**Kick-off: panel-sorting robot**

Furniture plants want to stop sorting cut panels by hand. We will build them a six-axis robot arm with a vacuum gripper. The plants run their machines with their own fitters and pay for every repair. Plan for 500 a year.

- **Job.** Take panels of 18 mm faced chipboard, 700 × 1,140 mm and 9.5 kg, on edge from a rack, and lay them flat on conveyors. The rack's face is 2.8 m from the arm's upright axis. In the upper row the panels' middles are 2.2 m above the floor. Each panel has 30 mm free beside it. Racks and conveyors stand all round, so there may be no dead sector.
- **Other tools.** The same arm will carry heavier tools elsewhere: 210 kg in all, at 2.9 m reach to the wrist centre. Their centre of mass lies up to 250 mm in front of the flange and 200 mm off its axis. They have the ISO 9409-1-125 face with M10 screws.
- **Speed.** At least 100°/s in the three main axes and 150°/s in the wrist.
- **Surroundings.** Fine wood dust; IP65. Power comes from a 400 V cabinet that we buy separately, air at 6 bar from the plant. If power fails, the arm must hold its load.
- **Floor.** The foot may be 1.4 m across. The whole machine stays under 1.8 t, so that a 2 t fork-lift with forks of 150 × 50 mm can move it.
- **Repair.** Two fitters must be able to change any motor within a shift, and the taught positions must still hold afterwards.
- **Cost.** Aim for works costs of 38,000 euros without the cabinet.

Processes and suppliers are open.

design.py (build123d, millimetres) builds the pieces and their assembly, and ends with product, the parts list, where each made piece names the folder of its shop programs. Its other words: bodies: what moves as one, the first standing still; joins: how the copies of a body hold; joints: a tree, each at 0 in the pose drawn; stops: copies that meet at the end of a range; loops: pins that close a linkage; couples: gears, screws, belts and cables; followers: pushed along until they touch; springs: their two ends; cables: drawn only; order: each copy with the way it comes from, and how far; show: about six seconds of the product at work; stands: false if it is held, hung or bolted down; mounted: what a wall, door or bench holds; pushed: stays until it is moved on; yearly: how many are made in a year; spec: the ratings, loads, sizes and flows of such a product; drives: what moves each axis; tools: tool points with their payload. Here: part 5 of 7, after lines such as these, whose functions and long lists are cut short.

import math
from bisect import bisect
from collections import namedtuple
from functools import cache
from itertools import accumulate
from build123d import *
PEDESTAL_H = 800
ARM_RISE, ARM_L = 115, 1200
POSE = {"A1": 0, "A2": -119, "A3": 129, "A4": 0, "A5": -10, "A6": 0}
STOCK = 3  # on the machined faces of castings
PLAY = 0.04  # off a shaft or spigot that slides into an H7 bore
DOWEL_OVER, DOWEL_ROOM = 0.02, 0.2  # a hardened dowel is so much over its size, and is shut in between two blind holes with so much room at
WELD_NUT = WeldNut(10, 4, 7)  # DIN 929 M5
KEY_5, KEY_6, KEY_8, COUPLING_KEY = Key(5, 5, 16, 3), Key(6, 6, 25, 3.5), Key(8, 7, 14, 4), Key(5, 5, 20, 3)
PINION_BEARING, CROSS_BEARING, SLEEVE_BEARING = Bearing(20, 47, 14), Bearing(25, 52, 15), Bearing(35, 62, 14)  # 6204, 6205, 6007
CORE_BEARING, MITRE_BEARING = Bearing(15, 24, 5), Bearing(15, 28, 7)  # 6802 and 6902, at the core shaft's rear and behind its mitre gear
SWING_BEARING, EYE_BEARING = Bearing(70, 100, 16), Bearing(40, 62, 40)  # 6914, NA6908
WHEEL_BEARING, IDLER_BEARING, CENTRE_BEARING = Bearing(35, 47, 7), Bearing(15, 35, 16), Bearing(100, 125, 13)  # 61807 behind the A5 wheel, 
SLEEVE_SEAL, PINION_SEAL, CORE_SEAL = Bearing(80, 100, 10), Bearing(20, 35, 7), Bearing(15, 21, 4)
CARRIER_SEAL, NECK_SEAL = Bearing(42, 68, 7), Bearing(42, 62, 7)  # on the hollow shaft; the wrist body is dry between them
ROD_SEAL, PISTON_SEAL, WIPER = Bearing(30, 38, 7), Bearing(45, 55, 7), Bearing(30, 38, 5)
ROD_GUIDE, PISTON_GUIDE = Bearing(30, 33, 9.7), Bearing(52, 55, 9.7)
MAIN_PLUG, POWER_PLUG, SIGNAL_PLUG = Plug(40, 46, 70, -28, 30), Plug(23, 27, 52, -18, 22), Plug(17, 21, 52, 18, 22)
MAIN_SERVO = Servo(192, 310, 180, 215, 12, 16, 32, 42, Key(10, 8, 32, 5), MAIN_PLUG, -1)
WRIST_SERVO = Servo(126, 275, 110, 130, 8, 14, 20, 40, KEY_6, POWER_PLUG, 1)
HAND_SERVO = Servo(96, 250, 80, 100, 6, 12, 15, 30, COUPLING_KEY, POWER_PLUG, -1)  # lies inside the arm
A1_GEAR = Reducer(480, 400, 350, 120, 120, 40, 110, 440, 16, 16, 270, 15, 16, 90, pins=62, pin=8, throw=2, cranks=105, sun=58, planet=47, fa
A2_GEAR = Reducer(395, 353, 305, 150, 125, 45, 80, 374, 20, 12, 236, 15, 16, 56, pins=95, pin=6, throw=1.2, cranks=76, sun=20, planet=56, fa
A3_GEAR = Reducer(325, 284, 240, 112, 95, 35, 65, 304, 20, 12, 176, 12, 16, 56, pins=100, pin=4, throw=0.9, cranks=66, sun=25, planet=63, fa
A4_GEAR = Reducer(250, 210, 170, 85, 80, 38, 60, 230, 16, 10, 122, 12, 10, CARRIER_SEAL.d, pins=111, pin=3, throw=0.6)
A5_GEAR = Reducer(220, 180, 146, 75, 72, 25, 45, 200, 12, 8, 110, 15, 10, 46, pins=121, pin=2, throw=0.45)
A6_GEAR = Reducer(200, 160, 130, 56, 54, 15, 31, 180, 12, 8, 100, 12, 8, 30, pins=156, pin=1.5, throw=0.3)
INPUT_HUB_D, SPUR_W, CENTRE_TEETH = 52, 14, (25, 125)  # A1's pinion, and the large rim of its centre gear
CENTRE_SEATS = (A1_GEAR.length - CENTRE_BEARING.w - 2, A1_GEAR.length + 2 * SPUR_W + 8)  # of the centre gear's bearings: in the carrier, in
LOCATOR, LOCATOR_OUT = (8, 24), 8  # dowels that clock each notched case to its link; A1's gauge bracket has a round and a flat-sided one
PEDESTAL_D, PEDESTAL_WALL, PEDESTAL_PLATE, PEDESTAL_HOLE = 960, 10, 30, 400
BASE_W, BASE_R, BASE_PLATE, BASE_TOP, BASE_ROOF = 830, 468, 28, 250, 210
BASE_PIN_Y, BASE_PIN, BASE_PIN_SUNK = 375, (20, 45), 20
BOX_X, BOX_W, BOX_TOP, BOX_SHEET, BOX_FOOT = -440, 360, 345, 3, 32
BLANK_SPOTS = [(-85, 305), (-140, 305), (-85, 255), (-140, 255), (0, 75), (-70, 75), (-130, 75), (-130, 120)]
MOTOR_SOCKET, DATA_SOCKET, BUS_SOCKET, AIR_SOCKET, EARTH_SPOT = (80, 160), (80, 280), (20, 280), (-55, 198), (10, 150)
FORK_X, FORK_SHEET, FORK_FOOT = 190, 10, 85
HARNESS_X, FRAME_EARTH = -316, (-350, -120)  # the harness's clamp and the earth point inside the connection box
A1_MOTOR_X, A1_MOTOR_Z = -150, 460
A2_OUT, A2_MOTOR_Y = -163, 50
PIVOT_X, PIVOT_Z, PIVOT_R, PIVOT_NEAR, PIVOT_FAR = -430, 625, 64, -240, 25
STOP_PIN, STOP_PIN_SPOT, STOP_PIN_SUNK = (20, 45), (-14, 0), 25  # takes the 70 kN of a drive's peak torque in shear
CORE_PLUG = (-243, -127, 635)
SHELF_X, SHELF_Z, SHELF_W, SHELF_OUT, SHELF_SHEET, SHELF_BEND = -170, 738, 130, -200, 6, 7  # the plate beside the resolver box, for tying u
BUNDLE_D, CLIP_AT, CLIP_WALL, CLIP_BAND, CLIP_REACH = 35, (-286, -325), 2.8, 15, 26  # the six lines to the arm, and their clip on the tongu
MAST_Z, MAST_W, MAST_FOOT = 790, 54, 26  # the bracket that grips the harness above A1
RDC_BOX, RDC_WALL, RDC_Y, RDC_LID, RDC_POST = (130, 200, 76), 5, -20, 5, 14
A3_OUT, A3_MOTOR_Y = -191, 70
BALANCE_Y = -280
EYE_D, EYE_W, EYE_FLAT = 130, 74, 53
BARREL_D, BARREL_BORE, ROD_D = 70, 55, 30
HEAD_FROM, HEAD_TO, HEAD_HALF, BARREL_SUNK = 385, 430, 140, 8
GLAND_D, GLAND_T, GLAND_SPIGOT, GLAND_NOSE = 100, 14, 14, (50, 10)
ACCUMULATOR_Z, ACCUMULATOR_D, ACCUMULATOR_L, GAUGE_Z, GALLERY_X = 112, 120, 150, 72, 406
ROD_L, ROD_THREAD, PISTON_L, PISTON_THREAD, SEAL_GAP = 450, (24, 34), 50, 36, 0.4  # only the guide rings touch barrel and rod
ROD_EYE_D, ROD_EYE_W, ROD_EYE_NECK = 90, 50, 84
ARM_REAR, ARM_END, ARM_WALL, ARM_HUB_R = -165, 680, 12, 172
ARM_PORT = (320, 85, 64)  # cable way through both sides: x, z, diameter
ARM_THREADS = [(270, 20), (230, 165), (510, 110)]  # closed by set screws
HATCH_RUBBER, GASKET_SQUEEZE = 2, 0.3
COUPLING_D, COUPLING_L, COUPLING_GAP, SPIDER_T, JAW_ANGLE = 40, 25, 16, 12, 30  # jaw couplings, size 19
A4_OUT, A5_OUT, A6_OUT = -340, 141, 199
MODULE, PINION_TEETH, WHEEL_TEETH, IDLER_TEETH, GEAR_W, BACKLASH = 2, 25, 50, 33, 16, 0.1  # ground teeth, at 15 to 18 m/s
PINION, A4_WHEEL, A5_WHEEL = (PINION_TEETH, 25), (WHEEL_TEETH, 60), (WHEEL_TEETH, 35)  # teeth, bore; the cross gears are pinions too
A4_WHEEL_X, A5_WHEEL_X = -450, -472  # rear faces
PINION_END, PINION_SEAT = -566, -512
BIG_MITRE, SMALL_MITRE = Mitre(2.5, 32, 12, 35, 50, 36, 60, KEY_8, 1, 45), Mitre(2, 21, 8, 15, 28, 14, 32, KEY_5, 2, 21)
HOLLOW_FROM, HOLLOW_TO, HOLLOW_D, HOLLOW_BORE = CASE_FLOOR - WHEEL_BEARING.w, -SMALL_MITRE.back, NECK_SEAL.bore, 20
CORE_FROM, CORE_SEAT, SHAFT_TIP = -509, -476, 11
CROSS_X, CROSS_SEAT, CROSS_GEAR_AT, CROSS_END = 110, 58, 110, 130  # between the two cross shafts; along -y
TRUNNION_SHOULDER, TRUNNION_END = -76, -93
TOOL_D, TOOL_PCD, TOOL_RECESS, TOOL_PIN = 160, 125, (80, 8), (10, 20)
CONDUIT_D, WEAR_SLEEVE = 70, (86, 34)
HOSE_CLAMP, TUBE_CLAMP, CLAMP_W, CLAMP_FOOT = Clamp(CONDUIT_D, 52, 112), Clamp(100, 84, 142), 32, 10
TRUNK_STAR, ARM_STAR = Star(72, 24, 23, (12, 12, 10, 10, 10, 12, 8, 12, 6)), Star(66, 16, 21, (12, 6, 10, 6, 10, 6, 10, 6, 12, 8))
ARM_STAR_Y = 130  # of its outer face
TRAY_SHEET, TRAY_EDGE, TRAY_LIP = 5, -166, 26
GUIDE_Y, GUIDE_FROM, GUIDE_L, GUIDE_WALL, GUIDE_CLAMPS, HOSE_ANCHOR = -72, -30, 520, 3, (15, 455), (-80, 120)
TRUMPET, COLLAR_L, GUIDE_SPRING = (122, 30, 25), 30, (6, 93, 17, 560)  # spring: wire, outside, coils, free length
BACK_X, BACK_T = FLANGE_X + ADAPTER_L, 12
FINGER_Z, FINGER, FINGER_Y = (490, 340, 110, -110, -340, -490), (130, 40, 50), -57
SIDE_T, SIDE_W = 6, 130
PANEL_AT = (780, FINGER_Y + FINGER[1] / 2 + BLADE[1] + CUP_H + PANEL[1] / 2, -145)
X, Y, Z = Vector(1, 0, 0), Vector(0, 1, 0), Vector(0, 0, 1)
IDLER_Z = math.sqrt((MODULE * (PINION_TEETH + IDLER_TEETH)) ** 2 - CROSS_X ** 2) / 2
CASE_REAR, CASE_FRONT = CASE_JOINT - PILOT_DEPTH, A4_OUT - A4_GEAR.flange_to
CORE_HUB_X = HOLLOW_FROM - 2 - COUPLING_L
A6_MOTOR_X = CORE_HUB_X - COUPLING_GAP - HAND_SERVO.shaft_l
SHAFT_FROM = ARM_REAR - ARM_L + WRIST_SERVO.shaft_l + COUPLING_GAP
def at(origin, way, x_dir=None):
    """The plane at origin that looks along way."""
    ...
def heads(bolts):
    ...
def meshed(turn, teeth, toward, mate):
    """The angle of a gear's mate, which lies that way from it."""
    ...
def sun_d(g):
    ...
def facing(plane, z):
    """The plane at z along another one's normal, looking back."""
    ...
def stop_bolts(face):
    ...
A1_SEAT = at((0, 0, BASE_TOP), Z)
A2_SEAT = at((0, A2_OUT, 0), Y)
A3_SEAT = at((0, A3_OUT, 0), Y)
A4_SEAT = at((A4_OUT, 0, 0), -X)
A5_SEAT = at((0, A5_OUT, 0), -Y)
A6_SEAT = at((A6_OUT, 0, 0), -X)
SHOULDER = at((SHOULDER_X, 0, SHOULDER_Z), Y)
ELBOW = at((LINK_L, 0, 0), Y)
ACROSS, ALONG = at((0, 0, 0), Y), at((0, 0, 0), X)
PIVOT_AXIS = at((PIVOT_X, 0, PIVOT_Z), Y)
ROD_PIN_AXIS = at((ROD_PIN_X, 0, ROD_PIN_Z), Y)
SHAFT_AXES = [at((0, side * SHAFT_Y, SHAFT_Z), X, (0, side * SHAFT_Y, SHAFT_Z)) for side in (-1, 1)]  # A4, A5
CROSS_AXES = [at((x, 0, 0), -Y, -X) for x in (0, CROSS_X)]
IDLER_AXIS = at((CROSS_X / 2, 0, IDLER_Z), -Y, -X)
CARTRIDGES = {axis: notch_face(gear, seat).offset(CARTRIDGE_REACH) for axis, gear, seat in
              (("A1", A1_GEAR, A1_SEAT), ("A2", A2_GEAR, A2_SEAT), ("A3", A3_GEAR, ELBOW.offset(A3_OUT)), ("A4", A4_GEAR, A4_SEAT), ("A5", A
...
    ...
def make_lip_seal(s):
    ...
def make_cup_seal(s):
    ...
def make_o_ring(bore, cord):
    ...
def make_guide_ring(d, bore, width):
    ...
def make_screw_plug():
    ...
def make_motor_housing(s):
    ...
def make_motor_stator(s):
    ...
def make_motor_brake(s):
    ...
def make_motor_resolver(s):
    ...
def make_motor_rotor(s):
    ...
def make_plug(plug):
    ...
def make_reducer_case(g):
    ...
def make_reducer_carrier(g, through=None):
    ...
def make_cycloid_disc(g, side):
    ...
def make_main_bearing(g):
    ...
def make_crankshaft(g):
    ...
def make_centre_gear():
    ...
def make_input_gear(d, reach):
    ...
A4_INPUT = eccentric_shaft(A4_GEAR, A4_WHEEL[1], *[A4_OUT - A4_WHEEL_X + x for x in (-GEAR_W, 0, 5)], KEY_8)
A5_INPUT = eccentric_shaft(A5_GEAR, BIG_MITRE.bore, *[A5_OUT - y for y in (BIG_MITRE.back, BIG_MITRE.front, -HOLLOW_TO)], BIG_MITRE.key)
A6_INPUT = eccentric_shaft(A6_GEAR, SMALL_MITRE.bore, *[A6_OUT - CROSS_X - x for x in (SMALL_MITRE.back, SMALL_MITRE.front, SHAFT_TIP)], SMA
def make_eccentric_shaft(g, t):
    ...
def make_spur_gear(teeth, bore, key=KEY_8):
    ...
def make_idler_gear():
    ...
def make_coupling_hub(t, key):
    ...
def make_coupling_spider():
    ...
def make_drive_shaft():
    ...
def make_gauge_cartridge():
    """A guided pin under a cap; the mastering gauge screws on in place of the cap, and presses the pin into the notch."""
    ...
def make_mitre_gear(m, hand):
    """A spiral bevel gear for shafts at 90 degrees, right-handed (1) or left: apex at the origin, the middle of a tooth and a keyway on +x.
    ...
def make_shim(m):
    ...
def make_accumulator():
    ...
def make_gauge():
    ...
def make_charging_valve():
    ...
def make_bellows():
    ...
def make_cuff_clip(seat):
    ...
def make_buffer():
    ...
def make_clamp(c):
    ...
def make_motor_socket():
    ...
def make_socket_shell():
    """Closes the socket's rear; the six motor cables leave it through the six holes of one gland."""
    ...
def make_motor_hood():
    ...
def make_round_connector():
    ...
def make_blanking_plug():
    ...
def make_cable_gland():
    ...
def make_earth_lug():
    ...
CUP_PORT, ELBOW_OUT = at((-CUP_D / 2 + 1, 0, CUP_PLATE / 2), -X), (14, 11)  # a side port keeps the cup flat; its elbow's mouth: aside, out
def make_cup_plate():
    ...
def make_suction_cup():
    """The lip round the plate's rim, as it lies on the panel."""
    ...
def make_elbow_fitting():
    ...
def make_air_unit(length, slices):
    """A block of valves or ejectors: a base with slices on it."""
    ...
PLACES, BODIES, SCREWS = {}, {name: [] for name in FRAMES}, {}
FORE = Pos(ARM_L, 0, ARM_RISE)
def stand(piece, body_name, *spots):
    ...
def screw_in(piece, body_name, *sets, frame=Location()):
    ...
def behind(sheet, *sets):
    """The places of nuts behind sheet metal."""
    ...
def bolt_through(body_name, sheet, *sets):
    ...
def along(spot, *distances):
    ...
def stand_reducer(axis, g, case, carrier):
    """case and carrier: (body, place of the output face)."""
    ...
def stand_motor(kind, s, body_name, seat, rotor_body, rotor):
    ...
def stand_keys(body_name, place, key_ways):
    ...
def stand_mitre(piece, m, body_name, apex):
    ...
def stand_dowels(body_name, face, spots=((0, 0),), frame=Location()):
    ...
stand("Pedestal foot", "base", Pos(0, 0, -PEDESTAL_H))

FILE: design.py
stand("Pedestal shell", "base", *[Pos(0, 0, PEDESTAL_PLATE - PEDESTAL_H) * Rot(0, 0, a) for a in (0, 180)])
stand("Pedestal top", "base", Pos(0, 0, STOCK - PEDESTAL_PLATE))
for name, spot in zip(("Base pin", "Sword pin"), BASE_PINS):
    stand(name, "base", Pos(*spot, -BASE_PIN_SUNK))
stand("Base frame", "base", Location())
stand("Base bolt", "base", *heads(BASE_BOLTS))
for name in ("Left fork eye", "Right fork eye"):
    stand(name, "base", *[Rot(0, 0, a) * Pos(FORK_X - FORK_FOOT, 0, BASE_PLATE) for a in (0, 180)])
screw_in("Fork eye screw", "base", FORK_BOLTS)
stand("Connection box", "base", at((0, -BOX_W / 2 - BOX_FOOT, BASE_PLATE), Z, Y))
screw_in("Box screw", "base", BOX_BOLTS)
stand("Connector plate", "base", PLATE_FRAME)
screw_in("Plate screw", "base", *PLATE_BOLTS)
stand("Motor socket", "base", SOCKET_BOLTS.face)
stand("Motor plug hood", "base", SOCKET_BOLTS.face)
screw_in("Socket screw", "base", SOCKET_BOLTS)
stand("Data connector", "base", *[at((BOX_X, *spot), -X) for spot in (DATA_SOCKET, BUS_SOCKET)])
stand("Air coupling", "base", at((BOX_X, *AIR_SOCKET), -X))
stand("Blanking plug", "base", *[at((BOX_X, *spot), -X) for spot in BLANK_SPOTS])
stand("Plate nut", "base", *behind(BOX_SHEET, *PLATE_BOLTS))
SHELL_PLACE = at((BOX_X + BOX_SHEET, *MOTOR_SOCKET), X).location
stand("Socket shell", "base", SHELL_PLACE)
stand("Panel nut", "base", *[at((BOX_X + BOX_SHEET, *spot), X) for spot in ROUND_SOCKETS])
stand("Earth lug", "base", EARTH_BOLTS[0].face, at((BOX_X + BOX_SHEET, *EARTH_SPOT), X, -Y), EARTH_BOLTS[1].face)
screw_in("Earth screw", "base", *EARTH_BOLTS)
stand("Earth nut", "base", *behind(BOX_SHEET + LUG_T, EARTH_BOLTS[0]))
stand("Sleeve seal", "base", BASE_CUTS["seal seat"].face)
stand("Drain plug", "base", BASE_CUTS["drain"][1].face.offset(-3))
screw_in("A1 carrier screw", "base", A1_HUB_BOLTS)

# A1 and the column
stand_reducer("A1", A1_GEAR, ("column", A1_SEAT.location), ("base", A1_SEAT.location))
stand("A1 centre gear", "A1 centre gear", A1_SEAT)
for piece, body_name, z in zip(("A1 centre bearing", "Centre bearing"), ("base", "column"), CENTRE_SEATS):  # the lower one lies under the planet wheels, and comes in the reducer
    stand(f"{piece} inner", "A1 centre gear", A1_SEAT.offset(z))
    stand(f"{piece} outer", body_name, A1_SEAT.offset(z))
screw_in("A1 case screw", "column", A1_CASE_BOLTS._replace(spots=A1_CASE_BOLTS.spots[1:]))
stand("Stop dog", "column", DOG_FACE)
screw_in("Dog screw", "column", DOG_BOLT)
stand("Rotating column", "column", Location())
stand("Cable sleeve", "column", Location())
stand("Sleeve liner", "column", Location())
for axis, body_name, bolts, turn in (("A1", "column", A1_MOTOR_BOLTS, 180), ("A2", "column", A2_MOTOR_BOLTS, 90), ("A3", "arm", A3_MOTOR_BOLTS, -90)):
    stand_motor("Main", MAIN_SERVO, body_name, bolts.face.location * Rot(0, 0, turn), f"{axis} rotor", bolts.face)
    stand(f"{axis} input gear", f"{axis} rotor", bolts.face)
    screw_in("Input gear screw", f"{axis} rotor", INPUT_BOLT, frame=bolts.face.location)
    screw_in(f"{axis} motor screw", body_name, bolts)
stand("Screw plug", "column", OIL_PORTS["A1"], OIL_PORTS["A2 drain"], OIL_PORTS["A2 filler"])
stand("Resolver box", "column", RDC_SEAT)
screw_in("Resolver box screw", "column", RDC_BOLTS)
stand("Resolver board", "column", RDC_SEAT.offset(RDC_POST))
screw_in("Board screw", "column", RDC_BOARD_BOLTS, frame=RDC_SEAT.location)
stand("Lid gasket", "column", RDC_SEAT.offset(GASKET_Z))
stand("Resolver lid", "column", RDC_SEAT.offset(RDC_BOX[2]))
screw_in("Lid screw", "column", RDC_LID_BOLTS, frame=RDC_SEAT.location)
stand("Cable gland", "column", *[RDC_SEAT.location * port.location for port in RDC_PORTS])
stand("Conduit bracket", "column", BRACKET_FRAME)
screw_in("Bracket screw", "column", BRACKET_BOLTS, BRACKET_CLAMP_BOLTS)
stand("Conduit clamp", "column", BRACKET_CLAMP_BOLTS.face)
stand("Core plug", "column", at(CORE_PLUG, -Y))
stand("Cable shelf", "column", SHELF_FRAME)
screw_in("Shelf screw", "column", SHELF_BOLTS)
for body_name, stops in (("column", A2_STOPS), ("arm", A3_STOPS)):
    stand("Stop block", body_name, *stops)
    stand("Stop dowel", body_name, *[stop.location * Pos(*STOP_PIN_SPOT, -STOP_PIN_SUNK) for stop in stops])
    stand("Buffer", body_name, *[stop.location * BUFFER_FACE.location for stop in stops])
    screw_in("Stop screw", body_name, *[stop_bolts(stop) for stop in stops])

# A2, the link arm and the counterbalance
stand_reducer("A2", A2_GEAR, ("column", SHOULDER.offset(A2_OUT).location), ("link arm", A2_SEAT.location))
screw_in("A2 case screw", "column", A2_CASE_BOLTS)
screw_in("A2 carrier screw", "link arm", A2_HUB_BOLTS)
stand("Link arm", "link arm", Location())
stand("Conduit clamp", "link arm", *[b.face for b in LINK_CLAMP_BOLTS])
screw_in("Clamp screw", "link arm", *LINK_CLAMP_BOLTS)
PIN_FACE = facing(PIVOT_AXIS, PIVOT_NEAR)
stand("Pivot pin", "column", PIN_FACE)
stand("Eye bearing inner", "column", PIN_FACE.offset(PIN_END - EYE_BEARING.w))
stand("Pivot cap", "column", PIN_FACE.offset(PIN_END))
screw_in("Cap screw", "column", CAP_BOLTS, frame=PIN_FACE.offset(PIN_END).location)
stand("Rod pin", "link arm", ROD_PIN_BOLTS.face)
screw_in("Rod pin screw", "link arm", ROD_PIN_BOLTS)
stand("Eye bearing inner", "link arm", ROD_PIN_AXIS.offset(BALANCE_Y - EYE_BEARING.w / 2))
stand("Short eye spacer", "link arm", ROD_PIN_AXIS.offset(BALANCE_Y + EYE_BEARING.w / 2))
stand("Long eye spacer", "link arm", facing(ROD_PIN_AXIS, BALANCE_Y - EYE_BEARING.w / 2))
stand("Cylinder eye", "cylinder", ACROSS)
stand("Cylinder barrel", "cylinder", ALONG.offset(EYE_FLAT))
HEAD_PLACE = ALONG.offset(HEAD_FROM).location
stand("Cylinder head", "cylinder", HEAD_PLACE)
stand("Accumulator", "cylinder", *[at((HEAD_FROM, 0, side * ACCUMULATOR_Z), -X) for side in (1, -1)])
stand("Pressure gauge", "cylinder", HEAD_PLACE * GAUGE_PORT.location)
stand("Screw plug", "cylinder", HEAD_PLACE * GALLERY_ENDS[1].location)
stand("Charging valve", "cylinder", HEAD_PLACE * GALLERY_ENDS[0].location)
stand("Rod gland", "cylinder", GLAND_BOLTS.face)
stand("Gland O-ring", "cylinder", GLAND_BOLTS.face.offset(O_RING_X))
stand("Rod seal", "cylinder", facing(GLAND_BOLTS.face, ROD_SEAL_X + ROD_SEAL.w + 0.5))
stand("Rod guide ring", "cylinder", GLAND_BOLTS.face.offset(ROD_GUIDE_X))
stand("Rod wiper", "cylinder", GLAND_BOLTS.face.offset(WIPER_X))
screw_in("Gland screw", "cylinder", GLAND_BOLTS)
stand("Bellows", "cylinder", GLAND_BOLTS.face.offset(GLAND_T))
stand("Bellows clip", "cylinder", GLAND_BOLTS.face.offset(GLAND_T + 2))
ROD_FROM = ROD_THREAD[1] - ROD_EYE_NECK - ROD_L
stand("Piston rod", "rod", ALONG.offset(ROD_FROM))
PISTON_PLACE = ALONG.offset(ROD_FROM + ROD_THREAD[1] - PISTON_THREAD)
stand("Piston", "rod", PISTON_PLACE)
stand("Piston seal", "rod", PISTON_PLACE.offset(PISTON_SEAL_X))
stand("Piston O-ring", "rod", PISTON_PLACE.offset(PISTON_O_RING_X))
stand("Piston guide ring", "rod", *along(PISTON_PLACE, *PISTON_GUIDE_X))
stand("Rod clip", "rod", at((-ROD_EYE_NECK - 1.5, 0, 0), -X, -Y))
stand("Rod eye", "rod", at((0, -ROD_EYE_W / 2, 0), Y, -X))
for body_name in ("cylinder", "rod"):
    stand("Eye bearing outer", body_name, ACROSS.offset(-EYE_BEARING.w / 2))
    stand("Bore circlip 62", body_name, ACROSS.offset(EYE_BEARING.w / 2), facing(ACROSS, -EYE_BEARING.w / 2))

# A3 and the arm
stand_reducer("A3", A3_GEAR, ("arm", A3_SEAT.location), ("link arm", ELBOW.offset(A3_OUT).location))
screw_in("A3 carrier screw", "link arm", A3_HUB_BOLTS)
stand("Elbow cover", "link arm", ELBOW_COVER_BOLTS.face)
screw_in("Elbow cover screw", "link arm", ELBOW_COVER_BOLTS)
screw_in("A3 case screw", "arm", A3_CASE_BOLTS)
stand("Arm", "arm", Location())
stand("Thread plug", "arm", *[at((x, side * (ARM_STAR_Y - 7), z), Y * side) for side in (-1, 1) for x, z in ARM_THREADS])
stand("Hatch gasket", "arm", HATCH_BOLTS.face)
stand("Hatch cover", "arm", HATCH_BOLTS.face.offset(HATCH_RUBBER - GASKET_SQUEEZE))
screw_in("Hatch screw", "arm", HATCH_BOLTS)
stand("Screw plug", "arm", OIL_PORTS["A3"], *[FORE * OIL_PORTS[name].location for name in ("A4 filler", "A4 drain")])
stand("Wrist gear case", "arm", FORE * ALONG.location)
screw_in("Wrist screw", "arm", WRIST_BOLTS)
screw_in("Wrist motor screw", "arm", *WRIST_MOTOR_BOLTS)
for axis, line, bolts, shape, x in zip(("A4", "A5"), SHAFT_AXES, WRIST_MOTOR_BOLTS, PINION_SHAFTS, (A4_WHEEL_X, A5_WHEEL_X)):
    shaft, fixed = f"{axis} shaft", FORE * line.location
    stand_motor("Wrist", WRIST_SERVO, "arm", bolts.face.location, shaft, facing(line, ARM_REAR - ARM_L))
    stand("Drive shaft", shaft, line.offset(SHAFT_FROM))
    hubs = [line.offset(SHAFT_FROM - COUPLING_GAP).location, facing(line, PINION_END).location]
    stand("Shaft coupling", shaft, *hubs)
    stand("Coupling spider", shaft, *hubs)
    stand("Set screw", shaft, *[hub * set_screw_place(SHAFT_HUB) for hub in hubs])
    stand(f"{axis} pinion shaft", shaft, line)
    stand_keys(shaft, line.location, shape.cuts["keyways"])
    stand(f"{axis} pinion", shaft, line.offset(x))
    stand("Circlip 25", shaft, line.offset(x + GEAR_W))
    stand("Circlip 20", shaft, facing(line, PINION_SEAT))
    stand("Pinion bearing inner", shaft, *along(line, PINION_SEAT, PINION_SEAT + PINION_BEARING.w))
    stand("Pinion bearing outer", "arm", *along(fixed, PINION_SEAT, PINION_SEAT + PINION_BEARING.w))
    stand("Bore circlip 47", "arm", *along(fixed, PINION_SEAT + 2 * PINION_BEARING.w))
    stand("Pinion seal", "arm", *along(fixed, CASE_REAR))

# A4 and the wrist body
stand_reducer("A4", A4_GEAR, ("arm", FORE * A4_SEAT.location), ("wrist", A4_SEAT.location))
screw_in("A4 case screw", "arm", A4_CASE_BOLTS, frame=FORE)
screw_in("A4 carrier screw", "wrist", A4_HUB_BOLTS)
stand("A4 eccentric shaft", "A4 input", A4_SEAT)
stand("A4 wheel", "A4 input", ALONG.offset(A4_WHEEL_X))
stand("Circlip 60", "A4 input", facing(ALONG, A4_WHEEL_X))
stand("Wrist body", "wrist", Location())
stand("Carrier seal", "wrist", A4_SEAT.offset(1))
stand("Neck seal", "wrist", ALONG.offset(NECK_SEAL_X))
stand("Seal sleeve", "wrist", CROSS_AXES[0])
stand("Screw plug", "wrist", OIL_PORTS["A5 filler"], OIL_PORTS["A5 drain"])
stand("Buffer", "wrist", *A5_STOPS)

# The drive to A5
stand("Hollow shaft", "hollow shaft", ALONG)
stand_keys("hollow shaft", ALONG.location, HOLLOW_SHAFT.cuts["keyways"])
stand("A5 wheel", "hollow shaft", ALONG.offset(A5_WHEEL_X))
stand("Circlip 35", "hollow shaft", facing(ALONG, A5_WHEEL_X))
stand_mitre("Large mitre gear", BIG_MITRE, "hollow shaft", facing(ALONG, 0))
for piece, body_name in (("Hollow shaft bearing inner", "hollow shaft"), ("Hollow shaft bearing outer", "wrist")):
    stand(piece, body_name, *along(SLEEVE_SEAT, 0, SLEEVE_BEARING.w))
stand("Wheel bearing inner", "hollow shaft", ALONG.offset(HOLLOW_FROM))
stand("Wheel bearing outer", "arm", FORE * ALONG.offset(HOLLOW_FROM).location)  # floats in the gear case
stand("Bore circlip 62", "wrist", SLEEVE_SEAT.offset(2 * SLEEVE_BEARING.w))
HALF_TOOTH = Rot(0, 180 / BIG_MITRE.teeth, 0)
stand("A5 eccentric shaft", "A5 input", HALF_TOOTH * A5_SEAT.location)
stand_mitre("Large mitre mate", BIG_MITRE, "A5 input", HALF_TOOTH * ACROSS.location)
stand_reducer("A5", A5_GEAR, ("wrist", A5_SEAT.location), ("swing", A5_SEAT.location))
screw_in("A5 case screw", "wrist", A5_CASE_BOLTS)
screw_in("A5 carrier screw", "swing", A5_HUB_BOLTS)
stand("Swing housing", "swing", Location())
stand("Swing cheek", "swing", ACROSS.offset(CHEEK_Y))
screw_in("Cheek screw", "swing", CHEEK_BOLTS)
stand("Cheek dowel", "swing", *[CHEEK_BOLTS.face.location * Pos(*spot, -CHEEK_PIN[1] / 2) for spot in CHEEK_PINS])
for piece, body_name in (("Swing bearing inner", "wrist"), ("Swing bearing outer", "swing")):
    stand(piece, body_name, CROSS_AXES[0].offset(-TRUNNION_SHOULDER))
stand("Swing seal", "swing", CROSS_AXES[0].offset(-TRUNNION_SHOULDER - SLEEVE_SEAL.w - 1))
stand("Oval cover", "swing", Location())
screw_in("Cover screw", "swing", COVER_BOLTS)
stand("Screw plug", "swing", OIL_PORTS["A6"])

# The drive to A6
stand_motor("Hand", HAND_SERVO, "arm", FORE * A6_MOTOR_BOLTS.face.location, "core shaft", at((A6_MOTOR_X, 0, 0), -X, -Y))
screw_in("A6 motor screw", "arm", A6_MOTOR_BOLTS, frame=FORE)
stand("Core shaft", "core shaft", ALONG)
CORE_HUBS = [facing(ALONG, CORE_HUB_X).location, at((CORE_HUB_X - COUPLING_GAP, 0, 0), X, -Y).location]
stand("Core coupling", "core shaft", *CORE_HUBS)
stand("Core spider", "core shaft", CORE_HUBS[0])
stand("Set screw", "core shaft", *[hub * set_screw_place(CORE_HUB) for hub in CORE_HUBS])
stand_keys("core shaft", ALONG.location, CORE_SHAFT.cuts["keyways"])
stand("Circlip 15", "core shaft", facing(ALONG, CORE_SEAT))
stand_mitre("Small mitre gear", SMALL_MITRE, "core shaft", facing(ALONG, 0))
for part, body_name in (("inner", "core shaft"), ("outer", "hollow shaft")):
    stand(f"Core bearing {part}", body_name, ALONG.offset(CORE_SEAT))
    stand(f"Mitre bearing {part}", body_name, ALONG.offset(HOLLOW_TO - MITRE_BEARING.w))
stand("Core seal", "hollow shaft", facing(ALONG, CORE_SEAL_X))

IDLER_WAY = math.degrees(math.atan2(-IDLER_Z, -CROSS_X / 2))
IDLER_TURN = meshed(POSE["A5"], PINION_TEETH, IDLER_WAY, IDLER_TEETH)  # the idler has rolled round the first cross gear
CROSS_TURN = meshed(IDLER_TURN, IDLER_TEETH, -IDLER_WAY, PINION_TEETH)
stand("Idler pin", "swing", IDLER_AXIS)
screw_in("Idler screw", "swing", IDLER_BOLT)
stand("Idler bearing inner", "swing", IDLER_AXIS.offset(CROSS_GEAR_AT))
stand("Idler gear", "idler", IDLER_AXIS.offset(CROSS_GEAR_AT).location * Rot(0, 0, IDLER_TURN))
for shaft, housing, line, turn in zip(("first cross shaft", "second cross shaft"), ("wrist", "swing"), CROSS_AXES, (0, CROSS_TURN)):
    line = line.location * Rot(0, 0, turn)
    stand("Cross shaft", shaft, line)
    stand_keys(shaft, line, CROSS_SHAFT.cuts["keyways"])
    stand_mitre("Small mitre mate", SMALL_MITRE, shaft, line)
    stand("Cross bearing inner", shaft, *along(line, CROSS_SEAT, CROSS_SEAT + CROSS_BEARING.w))
    stand("Cross bearing outer", housing, *along(line, CROSS_SEAT, CROSS_SEAT + CROSS_BEARING.w))
    stand("Bore circlip 52", housing, *along(line, CROSS_SEAT + CROSS_STACK))
    stand("Cross spacer", shaft, *along(line, CROSS_SEAT + CROSS_STACK))
    stand("Cross gear", shaft, *along(line, CROSS_GEAR_AT))
    stand("Circlip 25", shaft, *along(line, CROSS_GEAR_AT + GEAR_W))
ROLLED = Rot(-CROSS_TURN, 0, 0)
A6_INPUT_PLACE = ROLLED * at((A6_OUT, 0, 0), -X, -Y).location
stand("A6 eccentric shaft", "A6 input", A6_INPUT_PLACE)
stand_mitre("Small mitre gear", SMALL_MITRE, "A6 input", ROLLED * at((CROSS_X, 0, 0), X, -Y).location)
for axis, place, shape in (("A4", A4_SEAT.location, A4_INPUT), ("A5", HALF_TOOTH * A5_SEAT.location, A5_INPUT), ("A6", A6_INPUT_PLACE, A6_INPUT)):
    stand_keys(f"{axis} input", place, shape.cuts["keyways"])
stand("Circlip 15", "swing", IDLER_AXIS.offset(CROSS_GEAR_AT + IDLER_BEARING.w))
stand_reducer("A6", A6_GEAR, ("swing", A6_SEAT.location), ("flange", A6_SEAT.location))
screw_in("A6 case screw", "swing", A6_CASE_BOLTS)
stand("Tool flange", "flange", ALONG.offset(A6_OUT))
screw_in("Flange screw", "flange", A6_HUB_BOLTS)

# A1's trailing stop, the gauge cartridges, and the dowels that tie the notches to the links
stand("Stop slider", "trailing stop", Location())
stand("Buffer", "trailing stop", *SLIDER_ENDS)
stand("Slider keeper", "base", LEDGE_TOP)
screw_in("Keeper screw", "base", KEEPER_BOLTS)
stand("Gauge bracket", "base", GAUGE_FRAME)
screw_in("Bracket screw", "base", GAUGE_BOLTS)
for axis, body_name in zip(CARTRIDGES, ("base", "link arm", "link arm", "wrist", "swing")):
    stand("Gauge cartridge", body_name, CARTRIDGES[axis])
for axis, body_name in zip(CASE_DOWELS, ("column", "column", "arm", "arm", "wrist", "swing")):
    stand_dowels(body_name, CASE_DOWELS[axis], frame=FORE if axis == "A4" else Location())
stand_dowels("arm", WRIST_DOWEL)
stand_dowels("base", GAUGE_BOLTS.face, GAUGE_DOWELS[:1])
stand("Gauge sword pin", "base", GAUGE_FRAME * Pos(*GAUGE_DOWELS[1], LOCATOR_OUT - LOCATOR[1]))

# Dress pack
GUIDE = at((GUIDE_FROM, GUIDE_Y, TRAY_TOP + TUBE_CLAMP.height), X)
stand("Conduit clamp", "arm", ARM_CLAMP_BOLTS.face, ANCHOR_BOLTS.face)
stand("Conduit stay", "arm", STAY_FRAME)
screw_in("Clamp screw", "arm", STAY_BOLTS)
screw_in("Bracket screw", "arm", ARM_CLAMP_BOLTS)
stand("Hose tray", "arm", TRAY_FRAME)
screw_in("Tray screw", "arm", TRAY_BOLTS)
stand("Tube clamp", "arm", *[b.face for b in GUIDE_BOLTS])
bolt_through("arm", TRAY_SHEET, *GUIDE_BOLTS, ANCHOR_BOLTS)
stand("Guide tube", "arm", GUIDE)
for end in MOUTH_ENDS:
    stand("Guide mouth", "arm", GUIDE.location * end)
    screw_in("Mouth screw", "arm", *MOUTH_BOLTS, frame=GUIDE.location * end)
stand("Hose collar", "hose collar", GUIDE.offset(TRUMPET[2]))
stand("Collar screw", "hose collar", *[GUIDE.offset(TRUMPET[2]).location * w.offset(CONDUIT_D / 2 - COLLAR_BITE + COLLAR_SCREW[1]).location for w in COLLAR_WAYS])
stand("Hose spring", "arm", GUIDE.offset(TRUMPET[2] + COLLAR_L))

# Gripper
stand("Tool dowel", "flange", TOOL_BOLTS.face.location * Pos(*TOOL_SPOTS[0], -TOOL_PIN[1] / 2))
stand("Gripper adapter", "flange", TOOL_BOLTS.face)
stand("Back plate", "flange", ALONG.offset(BACK_X))
screw_in("Tool screw", "flange", TOOL_BOLTS)
for z in FINGER_Z:
    root = Pos(FINGER_X, FINGER_Y, z)
    stand("Cup arm", "flange", root)
    screw_in("Cup arm screw", "flange", FINGER_BOLTS, frame=root)
    screw_in("Side screw", "flange", SIDE_BOLTS, frame=root)
    stand("Cup blade", "flange", root * BLADE_PLACE)
    screw_in("Blade screw", "flange", BLADE_BOLTS, frame=root)
    screw_in("Cup screw", "flange", CUP_BOLTS, frame=root)
    for piece in ("Cup plate", "Suction cup"):
        stand(piece, "flange", root * CUP_FACE.location)
    stand("Elbow fitting", "flange", root * CUP_FACE.location * CUP_PORT.location * Rot(0, 0, 180 * (z < 0)))
stand("Side plate", "flange", SIDE_FACE.offset(-SIDE_T))
stand("Conduit clamp", "flange", TOOL_CLAMP_BOLTS.face)
bolt_through("flange", SIDE_T, TOOL_CLAMP_BOLTS)
stand("Valve terminal", "flange", VALVE_BOLTS.face)
stand("Ejector block", "flange", EJECTOR_BOLTS.face)
stand("Air regulator", "flange", REGULATOR_BOLTS.face)
screw_in("Valve screw", "flange", VALVE_BOLTS, EJECTOR_BOLTS, REGULATOR_BOLTS)
stand("Panel sensor", "flange", SENSOR_FACE)
stand("Panel", "flange", Pos(PANEL_AT))


def sides(path):
    """The plane across a bundle at each point of its path; it does not twist."""
    across = Z if abs(Vector(path[0][2]).normalized().Z) < 0.9 else X
    for _, spot, direction, *_ in path:
        ahead = Vector(direction).normalized()
        across = (across - ahead * across.dot(ahead)).normalized()
        yield at(spot, ahead, across)


# The harness is gripped in the base, hangs in a loop inside it, rises freely through the liner and is gripped on the bracket above A1.
# It twists over the 1350 between the two: 137 degrees a metre, in cable that is made for 180. It is gripped again on the shelf and in the arm's walls.
HARNESS_Z, FREE_R, CLIP_Z = BASE_PLATE + HOSE_CLAMP.height, 18, SHELF_Z + CLIP_WALL + BUNDLE_D / 2
TRUNK = [*[("base", (HARNESS_X + side * CLAMP_W / 2, 0, HARNESS_Z), X) for side in (-1, 1)], ("base", (-225, 0, 106), (1, 0, 0.15), FREE_R), ("base", (-110, 70, 85), (1, 1, -0.35), FREE_R),
         ("base", (25, 135, 55), (1, 0, -0.1), FREE_R), ("base", (125, 50, 45), (0, -1, 0), FREE_R), ("base", (50, -12, 75), (-1, 0.15, 0.6), FREE_R), ("base", (0, 0, LINER_FROM - 20), Z, FREE_R),
         ("column", (0, 0, LINER_TO + 20), Z, FREE_R), *[("column", (0, 0, MAST_Z + side * CLAMP_W / 2), Z) for side in (-1, 1)]]
OVER_CYLINDER = [("column", (-70, -45, 885), (-1, -0.7, 0.1)), ("column", (-215, -150, 840), (-1, -0.8, -0.7)), ("column", (CLIP_AT[0], -255, CLIP_Z + 15), (-0.1, -1, -0.45)), ("column", (*CLIP_AT, CLIP_Z), -Y),
                 ("column", (-265, -405, 695), (0.45, -0.25, -1)), ("column", (-150, -410, 540), (0.8, 0, -0.7))]
stand("Conduit clamp", "base", HARNESS_BOLTS.face)
screw_in("Clamp screw", "base", HARNESS_BOLTS)
stand("Harness bracket", "column", MAST_BOLTS.face)
stand("Conduit clamp", "column", MAST_CLAMP_BOLTS.face)
screw_in("Bracket screw", "column", MAST_BOLTS, MAST_CLAMP_BOLTS)
stand("Trunk cable star", "base", at((HARNESS_X - TRUNK_STAR.thick / 2, 0, HARNESS_Z), X, Z))
stand("Trunk cable star", "column", list(sides(TRUNK))[-1].offset(-(CLAMP_W + TRUNK_STAR.thick) / 2))
stand("Harness clip", "column", CLIP_BOLT.face)
screw_in("Clip screw", "column", CLIP_BOLT)
stand("Arm cable star", "arm", *[at((ARM_PORT[0], y, ARM_PORT[1]), Y, Z) for y in (-ARM_STAR_Y, ARM_STAR_Y - ARM_STAR.thick)])


def placed(piece, shape):
    return [place * shape for place in PLACES[piece]]


if __name__ == "__main__":
    assembly = Compound(children=[
        *placed("Pedestal foot", make_pedestal_foot()),  # Pedestal foot
        *placed("Pedestal shell", make_pedestal_shell()),  # Pedestal shell
        *placed("Pedestal top", make_pedestal_top()),  # Pedestal top
        *placed("Base pin", make_dowel(*BASE_PIN)),  # Base pin
        *placed("Sword pin", make_sword_pin(*BASE_PIN, BASE_PIN_SUNK)),  # Sword pin
        *placed("Base frame", make_base_frame()),  # Base frame
        *placed("Base bolt", make_base_bolt()),  # Base bolt
        *placed("Left fork eye", make_left_fork_eye()),  # Left fork eye
        *placed("Right fork eye", make_right_fork_eye()),  # Right fork eye
        *placed("Fork eye screw", make_screw(*SCREWS["Fork eye screw"])),  # Fork eye screw
        *placed("Connection box", make_connection_box()),  # Connection box
        *placed("Box screw", make_screw(*SCREWS["Box screw"])),  # Box screw
        *placed("Connector plate", make_connector_plate()),  # Connector plate
        *placed("Plate screw", make_screw(*SCREWS["Plate screw"])),  # Plate screw
        *placed("Motor socket", make_motor_socket()),  # Motor socket
        *placed("Motor plug hood", make_motor_hood()),  # Motor plug hood
        *placed("Socket screw", make_screw(*SCREWS["Socket screw"])),  # Socket screw
        *placed("Data connector", make_round_connector()),  # Data connector
        *placed("Air coupling", make_round_connector()),  # Air coupling
        *placed("Blanking plug", make_blanking_plug()),  # Blanking plug
        *placed("Plate nut", make_nut(5, *WELD_NUT[:2])),  # Plate nut
        *placed("Socket shell", make_socket_shell()),  # Socket shell
        *placed("Panel nut", make_nut(SOCKET_THREAD[0], 19, 2.5)),  # Panel nut
        *placed("Earth lug", make_earth_lug()),  # Earth lug
        *placed("Earth screw", make_screw(*SCREWS["Earth screw"])),  # Earth screw
        *placed("Earth nut", make_nut(8, 13, 6.8)),  # Earth nut
        *placed("Sleeve seal", make_lip_seal(SLEEVE_SEAL)),  # Sleeve seal
        *placed("Drain plug", make_set_screw(16, 10)),  # Drain plug
        *placed("A1 carrier screw", make_screw(*SCREWS["A1 carrier screw"])),  # A1 carrier screw
        *placed("A1 reducer case", make_reducer_case(A1_GEAR)),  # A1 reducer case
        *placed("A1 main bearing", make_main_bearing(A1_GEAR)),  # A1 main bearing
        *placed("A1 reducer carrier", make_reducer_carrier(A1_GEAR)),  # A1 reducer carrier
        *placed("A1 front cycloid disc", make_cycloid_disc(A1_GEAR, 1)),  # A1 front cycloid disc
        *placed("A1 rear cycloid disc", make_cycloid_disc(A1_GEAR, -1)),  # A1 rear cycloid disc
        *placed("A1 crankshaft", make_crankshaft(A1_GEAR)),  # A1 crankshaft
        *placed("A1 centre gear", make_centre_gear()),  # A1 centre gear
        *placed("A1 centre bearing inner", make_inner_ring(CENTRE_BEARING)),  # A1 centre bearing inner
        *placed("A1 centre bearing outer", make_outer_ring(CENTRE_BEARING)),  # A1 centre bearing outer
        *placed("Centre bearing inner", make_inner_ring(CENTRE_BEARING)),  # Centre bearing inner
        *placed("Centre bearing outer", make_outer_ring(CENTRE_BEARING)),  # Centre bearing outer
        *placed("A1 case screw", make_screw(*SCREWS["A1 case screw"])),  # A1 case screw
        *placed("Stop dog", make_stop_dog()),  # Stop dog
        *placed("Dog screw", make_screw(*SCREWS["Dog screw"])),  # Dog screw
        *placed("Stop slider", make_stop_slider()),  # Stop slider
        *placed("Slider keeper", make_slider_keeper()),  # Slider keeper
        *placed("Keeper screw", make_screw(*SCREWS["Keeper screw"])),  # Keeper screw
        *placed("Gauge bracket", make_gauge_bracket()),  # Gauge bracket
        *placed("Rotating column", make_rotating_column()),  # Rotating column
        *placed("Cable sleeve", make_cable_sleeve()),  # Cable sleeve
        *placed("Main motor housing", make_motor_housing(MAIN_SERVO)),  # Main motor housing
        *placed("Main motor stator", make_motor_stator(MAIN_SERVO)),  # Main motor stator
        *placed("Main motor brake", make_motor_brake(MAIN_SERVO)),  # Main motor brake
        *placed("Main motor resolver", make_motor_resolver(MAIN_SERVO)),  # Main motor resolver
        *placed("Main motor rotor", make_motor_rotor(MAIN_SERVO)),  # Main motor rotor
        *placed("Main power plug", make_plug(MAIN_PLUG)),  # Main power plug
        *placed("Resolver plug", make_plug(SIGNAL_PLUG)),  # Resolver plug
        *placed("A1 input gear", make_input_gear(MODULE * CENTRE_TEETH[0], A1_MOTOR_Z - BASE_TOP - A1_GEAR.length - SPUR_W - 4)),  # A1 input gear
        *placed("Input gear screw", make_screw(*SCREWS["Input gear screw"])),  # Input gear screw
        *placed("A1 motor screw", make_screw(*SCREWS["A1 motor screw"])),  # A1 motor screw
        *placed("A2 input gear", make_input_gear(sun_d(A2_GEAR), A2_MOTOR_Y - A2_OUT - A2_GEAR.length - 1)),  # A2 input gear
        *placed("A2 motor screw", make_screw(*SCREWS["A2 motor screw"])),  # A2 motor screw
        *placed("A3 input gear", make_input_gear(sun_d(A3_GEAR), A3_MOTOR_Y - A3_OUT - A3_GEAR.length - 1)),  # A3 input gear
        *placed("A3 motor screw", make_screw(*SCREWS["A3 motor screw"])),  # A3 motor screw
        *placed("Screw plug", make_screw_plug()),  # Screw plug
        *placed("Resolver box", make_resolver_box()),  # Resolver box
        *placed("Resolver box screw", make_screw(*SCREWS["Resolver box screw"])),  # Resolver box screw
        *placed("Resolver board", make_resolver_board()),  # Resolver board
        *placed("Board screw", make_screw(*SCREWS["Board screw"])),  # Board screw
        *placed("Lid gasket", make_lid_gasket()),  # Lid gasket
        *placed("Resolver lid", make_resolver_lid()),  # Resolver lid
        *placed("Lid screw", make_screw(*SCREWS["Lid screw"])),  # Lid screw
        *placed("Cable gland", make_cable_gland()),  # Cable gland
        *placed("Conduit bracket", make_conduit_bracket()),  # Conduit bracket
        *placed("Bracket screw", make_screw(*SCREWS["Bracket screw"])),  # Bracket screw
        *placed("Conduit clamp", make_clamp(HOSE_CLAMP)),  # Conduit clamp
        *placed("Core plug", make_screw_plug()),  # Core plug
        *placed("Cable shelf", make_cable_shelf()),  # Cable shelf
        *placed("Shelf screw", make_screw(*SCREWS["Shelf screw"])),  # Shelf screw
        *placed("Stop block", make_stop_block()),  # Stop block
        *placed("Stop dowel", make_dowel(*STOP_PIN, DOWEL_OVER)),  # Stop dowel
        *placed("Buffer", make_buffer()),  # Buffer
        *placed("Stop screw", make_screw(*SCREWS["Stop screw"])),  # Stop screw
        *placed("A2 reducer case", make_reducer_case(A2_GEAR)),  # A2 reducer case
        *placed("A2 main bearing", make_main_bearing(A2_GEAR)),  # A2 main bearing
        *placed("A2 reducer carrier", make_reducer_carrier(A2_GEAR, A2_HUB_BOLTS)),  # A2 reducer carrier
        *placed("A2 front cycloid disc", make_cycloid_disc(A2_GEAR, 1)),  # A2 front cycloid disc
        *placed("A2 rear cycloid disc", make_cycloid_disc(A2_GEAR, -1)),  # A2 rear cycloid disc
        *placed("A2 crankshaft", make_crankshaft(A2_GEAR)),  # A2 crankshaft
        *placed("A2 case screw", make_screw(*SCREWS["A2 case screw"])),  # A2 case screw
        *placed("A2 carrier screw", make_screw(*SCREWS["A2 carrier screw"])),  # A2 carrier screw
        *placed("Link arm", make_link_arm()),  # Link arm
        *placed("Clamp screw", make_screw(*SCREWS["Clamp screw"])),  # Clamp screw
        *placed("Pivot pin", make_pivot_pin()),  # Pivot pin
        *placed("Eye bearing inner", make_inner_ring(EYE_BEARING)),  # Eye bearing inner
        *placed("Pivot cap", make_pivot_cap()),  # Pivot cap
        *placed("Cap screw", make_screw(*SCREWS["Cap screw"])),  # Cap screw
        *placed("Rod pin", make_rod_pin()),  # Rod pin
        *placed("Rod pin screw", make_screw(*SCREWS["Rod pin screw"])),  # Rod pin screw
        *placed("Short eye spacer", make_short_eye_spacer()),  # Short eye spacer
        *placed("Long eye spacer", make_long_eye_spacer()),  # Long eye spacer
        *placed("Cylinder eye", make_cylinder_eye()),  # Cylinder eye
        *placed("Cylinder barrel", make_cylinder_barrel()),  # Cylinder barrel
        *placed("Cylinder head", make_cylinder_head()),  # Cylinder head
        *placed("Accumulator", make_accumulator()),  # Accumulator
        *placed("Pressure gauge", make_gauge()),  # Pressure gauge
        *placed("Charging valve", make_charging_valve()),  # Charging valve
        *placed("Rod gland", make_rod_gland()),  # Rod gland
        *placed("Gland O-ring", make_o_ring(*O_RING)),  # Gland O-ring

        *placed("Rod seal", make_cup_seal(ROD_SEAL)),  # Rod seal
        *placed("Rod guide ring", make_guide_ring(ROD_GUIDE.d, ROD_D + PLAY, ROD_GUIDE.w)),  # Rod guide ring
        *placed("Rod wiper", make_cup_seal(WIPER)),  # Rod wiper
        *placed("Gland screw", make_screw(*SCREWS["Gland screw"])),  # Gland screw
        *placed("Bellows", make_bellows()),  # Bellows
        *placed("Bellows clip", make_cuff_clip(GLAND_NOSE[0])),  # Bellows clip
        *placed("Piston rod", make_piston_rod()),  # Piston rod
        *placed("Piston", make_piston()),  # Piston
        *placed("Piston seal", make_cup_seal(PISTON_SEAL)),  # Piston seal
        *placed("Piston O-ring", make_o_ring(*PISTON_O_RING)),  # Piston O-ring
        *placed("Piston guide ring", make_guide_ring(BARREL_BORE - 2 * PLAY, PISTON_GUIDE.bore, PISTON_GUIDE.w)),  # Piston guide ring
        *placed("Rod clip", make_cuff_clip(ROD_D)),  # Rod clip
        *placed("Rod eye", make_rod_eye()),  # Rod eye
        *placed("Eye bearing outer", make_outer_ring(EYE_BEARING)),  # Eye bearing outer
        *placed("Bore circlip 62", make_bore_circlip(62)),  # Bore circlip 62
        *placed("A3 reducer case", make_reducer_case(A3_GEAR)),  # A3 reducer case
        *placed("A3 main bearing", make_main_bearing(A3_GEAR)),  # A3 main bearing
        *placed("A3 reducer carrier", make_reducer_carrier(A3_GEAR)),  # A3 reducer carrier
        *placed("A3 front cycloid disc", make_cycloid_disc(A3_GEAR, 1)),  # A3 front cycloid disc
        *placed("A3 rear cycloid disc", make_cycloid_disc(A3_GEAR, -1)),  # A3 rear cycloid disc
        *placed("A3 crankshaft", make_crankshaft(A3_GEAR)),  # A3 crankshaft
        *placed("A3 carrier screw", make_screw(*SCREWS["A3 carrier screw"])),  # A3 carrier screw
        *placed("Elbow cover", make_elbow_cover()),  # Elbow cover
        *placed("Elbow cover screw", make_screw(*SCREWS["Elbow cover screw"])),  # Elbow cover screw
        *placed("A3 case screw", make_screw(*SCREWS["A3 case screw"])),  # A3 case screw
        *placed("Arm", make_arm()),  # Arm
        *placed("Thread plug", make_set_screw(10, 10)),  # Thread plug
        *placed("Hatch gasket", make_hatch_gasket()),  # Hatch gasket
        *placed("Hatch cover", make_hatch_cover()),  # Hatch cover
        *placed("Hatch screw", make_screw(*SCREWS["Hatch screw"])),  # Hatch screw
        *placed("Conduit stay", make_conduit_stay()),  # Conduit stay
        *placed("Wrist gear case", make_wrist_gear_case()),  # Wrist gear case
        *placed("Wrist screw", make_screw(*SCREWS["Wrist screw"])),  # Wrist screw
        *placed("Wrist motor screw", make_screw(*SCREWS["Wrist motor screw"])),  # Wrist motor screw
        *placed("Wrist motor housing", make_motor_housing(WRIST_SERVO)),  # Wrist motor housing
        *placed("Wrist motor stator", make_motor_stator(WRIST_SERVO)),  # Wrist motor stator
        *placed("Wrist motor brake", make_motor_brake(WRIST_SERVO)),  # Wrist motor brake
        *placed("Wrist motor resolver", make_motor_resolver(WRIST_SERVO)),  # Wrist motor resolver
        *placed("Wrist motor rotor", make_motor_rotor(WRIST_SERVO)),  # Wrist motor rotor
        *placed("Power plug", make_plug(POWER_PLUG)),  # Power plug
        *placed("Drive shaft", make_drive_shaft()),  # Drive shaft
        *placed("Key 6", make_key(KEY_6)),  # Key 6
        *placed("Shaft coupling", make_coupling_hub(SHAFT_HUB, KEY_6)),  # Shaft coupling
        *placed("Coupling spider", make_coupling_spider()),  # Coupling spider
        *placed("Set screw", make_set_screw(*SET_SCREW)),  # Set screw
        *placed("A4 pinion shaft", make_a4_pinion_shaft()),  # A4 pinion shaft
        *placed("A4 pinion", make_spur_gear(*PINION)),  # A4 pinion
        *placed("Circlip 20", make_shaft_circlip(20)),  # Circlip 20
        *placed("Pinion bearing inner", make_inner_ring(PINION_BEARING)),  # Pinion bearing inner
        *placed("Pinion bearing outer", make_outer_ring(PINION_BEARING)),  # Pinion bearing outer
        *placed("Bore circlip 47", make_bore_circlip(47)),  # Bore circlip 47
        *placed("Pinion seal", make_lip_seal(PINION_SEAL)),  # Pinion seal
        *placed("A5 pinion shaft", make_a5_pinion_shaft()),  # A5 pinion shaft
        *placed("A5 pinion", make_spur_gear(*PINION)),  # A5 pinion
        *placed("A4 reducer case", make_reducer_case(A4_GEAR)),  # A4 reducer case
        *placed("A4 main bearing", make_main_bearing(A4_GEAR)),  # A4 main bearing
        *placed("A4 reducer carrier", make_reducer_carrier(A4_GEAR, A4_HUB_BOLTS)),  # A4 reducer carrier
        *placed("A4 front cycloid disc", make_cycloid_disc(A4_GEAR, 1)),  # A4 front cycloid disc
        *placed("A4 rear cycloid disc", make_cycloid_disc(A4_GEAR, -1)),  # A4 rear cycloid disc
        *placed("A4 case screw", make_screw(*SCREWS["A4 case screw"])),  # A4 case screw
        *placed("A4 carrier screw", make_screw(*SCREWS["A4 carrier screw"])),  # A4 carrier screw
        *placed("A4 eccentric shaft", make_eccentric_shaft(A4_GEAR, A4_INPUT)),  # A4 eccentric shaft
        *placed("A4 wheel", make_spur_gear(*A4_WHEEL)),  # A4 wheel
        *placed("Circlip 60", make_shaft_circlip(60)),  # Circlip 60
        *placed("Wrist body", make_wrist_body()),  # Wrist body
        *placed("Carrier seal", make_lip_seal(CARRIER_SEAL)),  # Carrier seal
        *placed("Neck seal", make_lip_seal(NECK_SEAL)),  # Neck seal
        *placed("Seal sleeve", make_seal_sleeve()),  # Seal sleeve
        *placed("Hollow shaft", make_hollow_shaft()),  # Hollow shaft
        *placed("Key 8", make_key(KEY_8)),  # Key 8
        *placed("A5 wheel", make_spur_gear(*A5_WHEEL)),  # A5 wheel
        *placed("Large mitre gear", make_mitre_gear(BIG_MITRE, 1)),  # Large mitre gear
        *placed("Large mitre mate", make_mitre_gear(BIG_MITRE, -1)),  # Large mitre mate
        *placed("Shim 35", make_shim(BIG_MITRE)),  # Shim 35
        *placed("Circlip 35", make_shaft_circlip(35)),  # Circlip 35
        *placed("Hollow shaft bearing inner", make_inner_ring(SLEEVE_BEARING)),  # Hollow shaft bearing inner
        *placed("Hollow shaft bearing outer", make_outer_ring(SLEEVE_BEARING)),  # Hollow shaft bearing outer
        *placed("Wheel bearing inner", make_inner_ring(WHEEL_BEARING)),  # Wheel bearing inner
        *placed("Wheel bearing outer", make_outer_ring(WHEEL_BEARING)),  # Wheel bearing outer
        *placed("A5 eccentric shaft", make_eccentric_shaft(A5_GEAR, A5_INPUT)),  # A5 eccentric shaft
        *placed("A5 reducer case", make_reducer_case(A5_GEAR)),  # A5 reducer case
        *placed("A5 main bearing", make_main_bearing(A5_GEAR)),  # A5 main bearing
        *placed("A5 reducer carrier", make_reducer_carrier(A5_GEAR)),  # A5 reducer carrier
        *placed("A5 front cycloid disc", make_cycloid_disc(A5_GEAR, 1)),  # A5 front cycloid disc
        *placed("A5 rear cycloid disc", make_cycloid_disc(A5_GEAR, -1)),  # A5 rear cycloid disc
        *placed("A5 case screw", make_screw(*SCREWS["A5 case screw"])),  # A5 case screw
        *placed("A5 carrier screw", make_screw(*SCREWS["A5 carrier screw"])),  # A5 carrier screw
        *placed("Swing housing", make_swing_housing()),  # Swing housing
        *placed("Swing cheek", make_swing_cheek()),  # Swing cheek
        *placed("Cheek screw", make_screw(*SCREWS["Cheek screw"])),  # Cheek screw
        *placed("Cheek dowel", make_dowel(*CHEEK_PIN, DOWEL_OVER)),  # Cheek dowel
        *placed("Swing bearing inner", make_inner_ring(SWING_BEARING)),  # Swing bearing inner
        *placed("Swing bearing outer", make_outer_ring(SWING_BEARING)),  # Swing bearing outer
        *placed("Swing seal", make_lip_seal(SLEEVE_SEAL)),  # Swing seal
        *placed("Oval cover", make_oval_cover()),  # Oval cover
        *placed("Cover screw", make_screw(*SCREWS["Cover screw"])),  # Cover screw
        *placed("Hand motor housing", make_motor_housing(HAND_SERVO)),  # Hand motor housing
        *placed("Hand motor stator", make_motor_stator(HAND_SERVO)),  # Hand motor stator
        *placed("Hand motor brake", make_motor_brake(HAND_SERVO)),  # Hand motor brake
        *placed("Hand motor resolver", make_motor_resolver(HAND_SERVO)),  # Hand motor resolver
        *placed("Hand motor rotor", make_motor_rotor(HAND_SERVO)),  # Hand motor rotor
        *placed("A6 motor screw", make_screw(*SCREWS["A6 motor screw"])),  # A6 motor screw
        *placed("Core shaft", make_core_shaft()),  # Core shaft
        *placed("Core coupling", make_coupling_hub(CORE_HUB, COUPLING_KEY)),  # Core coupling
        *placed("Core spider", make_coupling_spider()),  # Core spider
        *placed("Coupling key", make_key(COUPLING_KEY)),  # Coupling key
        *placed("Key 5", make_key(KEY_5)),  # Key 5
        *placed("Circlip 15", make_shaft_circlip(15)),  # Circlip 15
        *placed("Small mitre gear", make_mitre_gear(SMALL_MITRE, 1)),  # Small mitre gear
        *placed("Small mitre mate", make_mitre_gear(SMALL_MITRE, -1)),  # Small mitre mate
        *placed("Shim 15", make_shim(SMALL_MITRE)),  # Shim 15
        *placed("Core bearing inner", make_inner_ring(CORE_BEARING)),  # Core bearing inner
        *placed("Core bearing outer", make_outer_ring(CORE_BEARING)),  # Core bearing outer
        *placed("Mitre bearing inner", make_inner_ring(MITRE_BEARING)),  # Mitre bearing inner
        *placed("Mitre bearing outer", make_outer_ring(MITRE_BEARING)),  # Mitre bearing outer
        *placed("Core seal", make_lip_seal(CORE_SEAL)),  # Core seal
        *placed("Cross shaft", make_cross_shaft()),  # Cross shaft
        *placed("Cross bearing inner", make_inner_ring(CROSS_BEARING)),  # Cross bearing inner
        *placed("Cross bearing outer", make_outer_ring(CROSS_BEARING)),  # Cross bearing outer
        *placed("Bore circlip 52", make_bore_circlip(52)),  # Bore circlip 52
        *placed("Cross spacer", make_cross_spacer()),  # Cross spacer
        *placed("Cross gear", make_spur_gear(*PINION)),  # Cross gear
        *placed("Idler pin", make_idler_pin()),  # Idler pin
        *placed("Idler screw", make_screw(*SCREWS["Idler screw"])),  # Idler screw
        *placed("Idler bearing inner", make_inner_ring(IDLER_BEARING)),  # Idler bearing inner
        *placed("Idler gear", make_idler_gear()),  # Idler gear
        *placed("Circlip 25", make_shaft_circlip(25)),  # Circlip 25
        *placed("A6 eccentric shaft", make_eccentric_shaft(A6_GEAR, A6_INPUT)),  # A6 eccentric shaft
        *placed("A6 reducer case", make_reducer_case(A6_GEAR)),  # A6 reducer case
        *placed("A6 main bearing", make_main_bearing(A6_GEAR)),  # A6 main bearing
        *placed("A6 reducer carrier", make_reducer_carrier(A6_GEAR)),  # A6 reducer carrier
        *placed("A6 front cycloid disc", make_cycloid_disc(A6_GEAR, 1)),  # A6 front cycloid disc
        *placed("A6 rear cycloid disc", make_cycloid_disc(A6_GEAR, -1)),  # A6 rear cycloid disc
        *placed("A6 case screw", make_screw(*SCREWS["A6 case screw"])),  # A6 case screw
        *placed("Tool flange", make_tool_flange()),  # Tool flange
        *placed("Flange screw", make_screw(*SCREWS["Flange screw"])),  # Flange screw
        *placed("Gauge cartridge", make_gauge_cartridge()),  # Gauge cartridge
        *placed("Locating dowel", make_dowel(*LOCATOR, DOWEL_OVER)),  # Locating dowel
        *placed("Gauge sword pin", make_sword_pin(*LOCATOR, LOCATOR[1] - LOCATOR_OUT)),  # Gauge sword pin
        *placed("Hose tray", make_hose_tray()),  # Hose tray
        *placed("Tray screw", make_screw(*SCREWS["Tray screw"])),  # Tray screw
        *placed("Tube clamp", make_clamp(TUBE_CLAMP)),  # Tube clamp
        *placed("Clamp bolt", make_screw(*SCREWS["Clamp bolt"])),  # Clamp bolt
        *placed("Clamp nut", make_clamp_nut()),  # Clamp nut
        *placed("Guide tube", make_guide_tube()),  # Guide tube
        *placed("Guide mouth", make_guide_mouth()),  # Guide mouth
        *placed("Mouth screw", make_screw(*SCREWS["Mouth screw"])),  # Mouth screw
        *placed("Hose collar", make_hose_collar()),  # Hose collar
        *placed("Collar screw", make_set_screw(*COLLAR_SCREW)),  # Collar screw
        *placed("Hose spring", make_hose_spring()),  # Hose spring
        *placed("Tool dowel", make_dowel(*TOOL_PIN)),  # Tool dowel
        *placed("Gripper adapter", make_gripper_adapter()),  # Gripper adapter
        *placed("Back plate", make_back_plate()),  # Back plate
        *placed("Tool screw", make_screw(*SCREWS["Tool screw"])),  # Tool screw
        *placed("Cup arm", make_cup_arm()),  # Cup arm
        *placed("Cup arm screw", make_screw(*SCREWS["Cup arm screw"])),  # Cup arm screw
        *placed("Side screw", make_screw(*SCREWS["Side screw"])),  # Side screw
        *placed("Cup blade", make_cup_blade()),  # Cup blade
        *placed("Blade screw", make_screw(*SCREWS["Blade screw"])),  # Blade screw
        *placed("Cup screw", make_screw(*SCREWS["Cup screw"])),  # Cup screw
        *placed("Cup plate", make_cup_plate()),  # Cup plate
        *placed("Suction cup", make_suction_cup()),  # Suction cup
        *placed("Elbow fitting", make_elbow_fitting()),  # Elbow fitting
        *placed("Side plate", make_side_plate()),  # Side plate
        *placed("Valve terminal", make_air_unit(150, 6)),  # Valve terminal
        *placed("Ejector block", make_air_unit(160, 6)),  # Ejector block
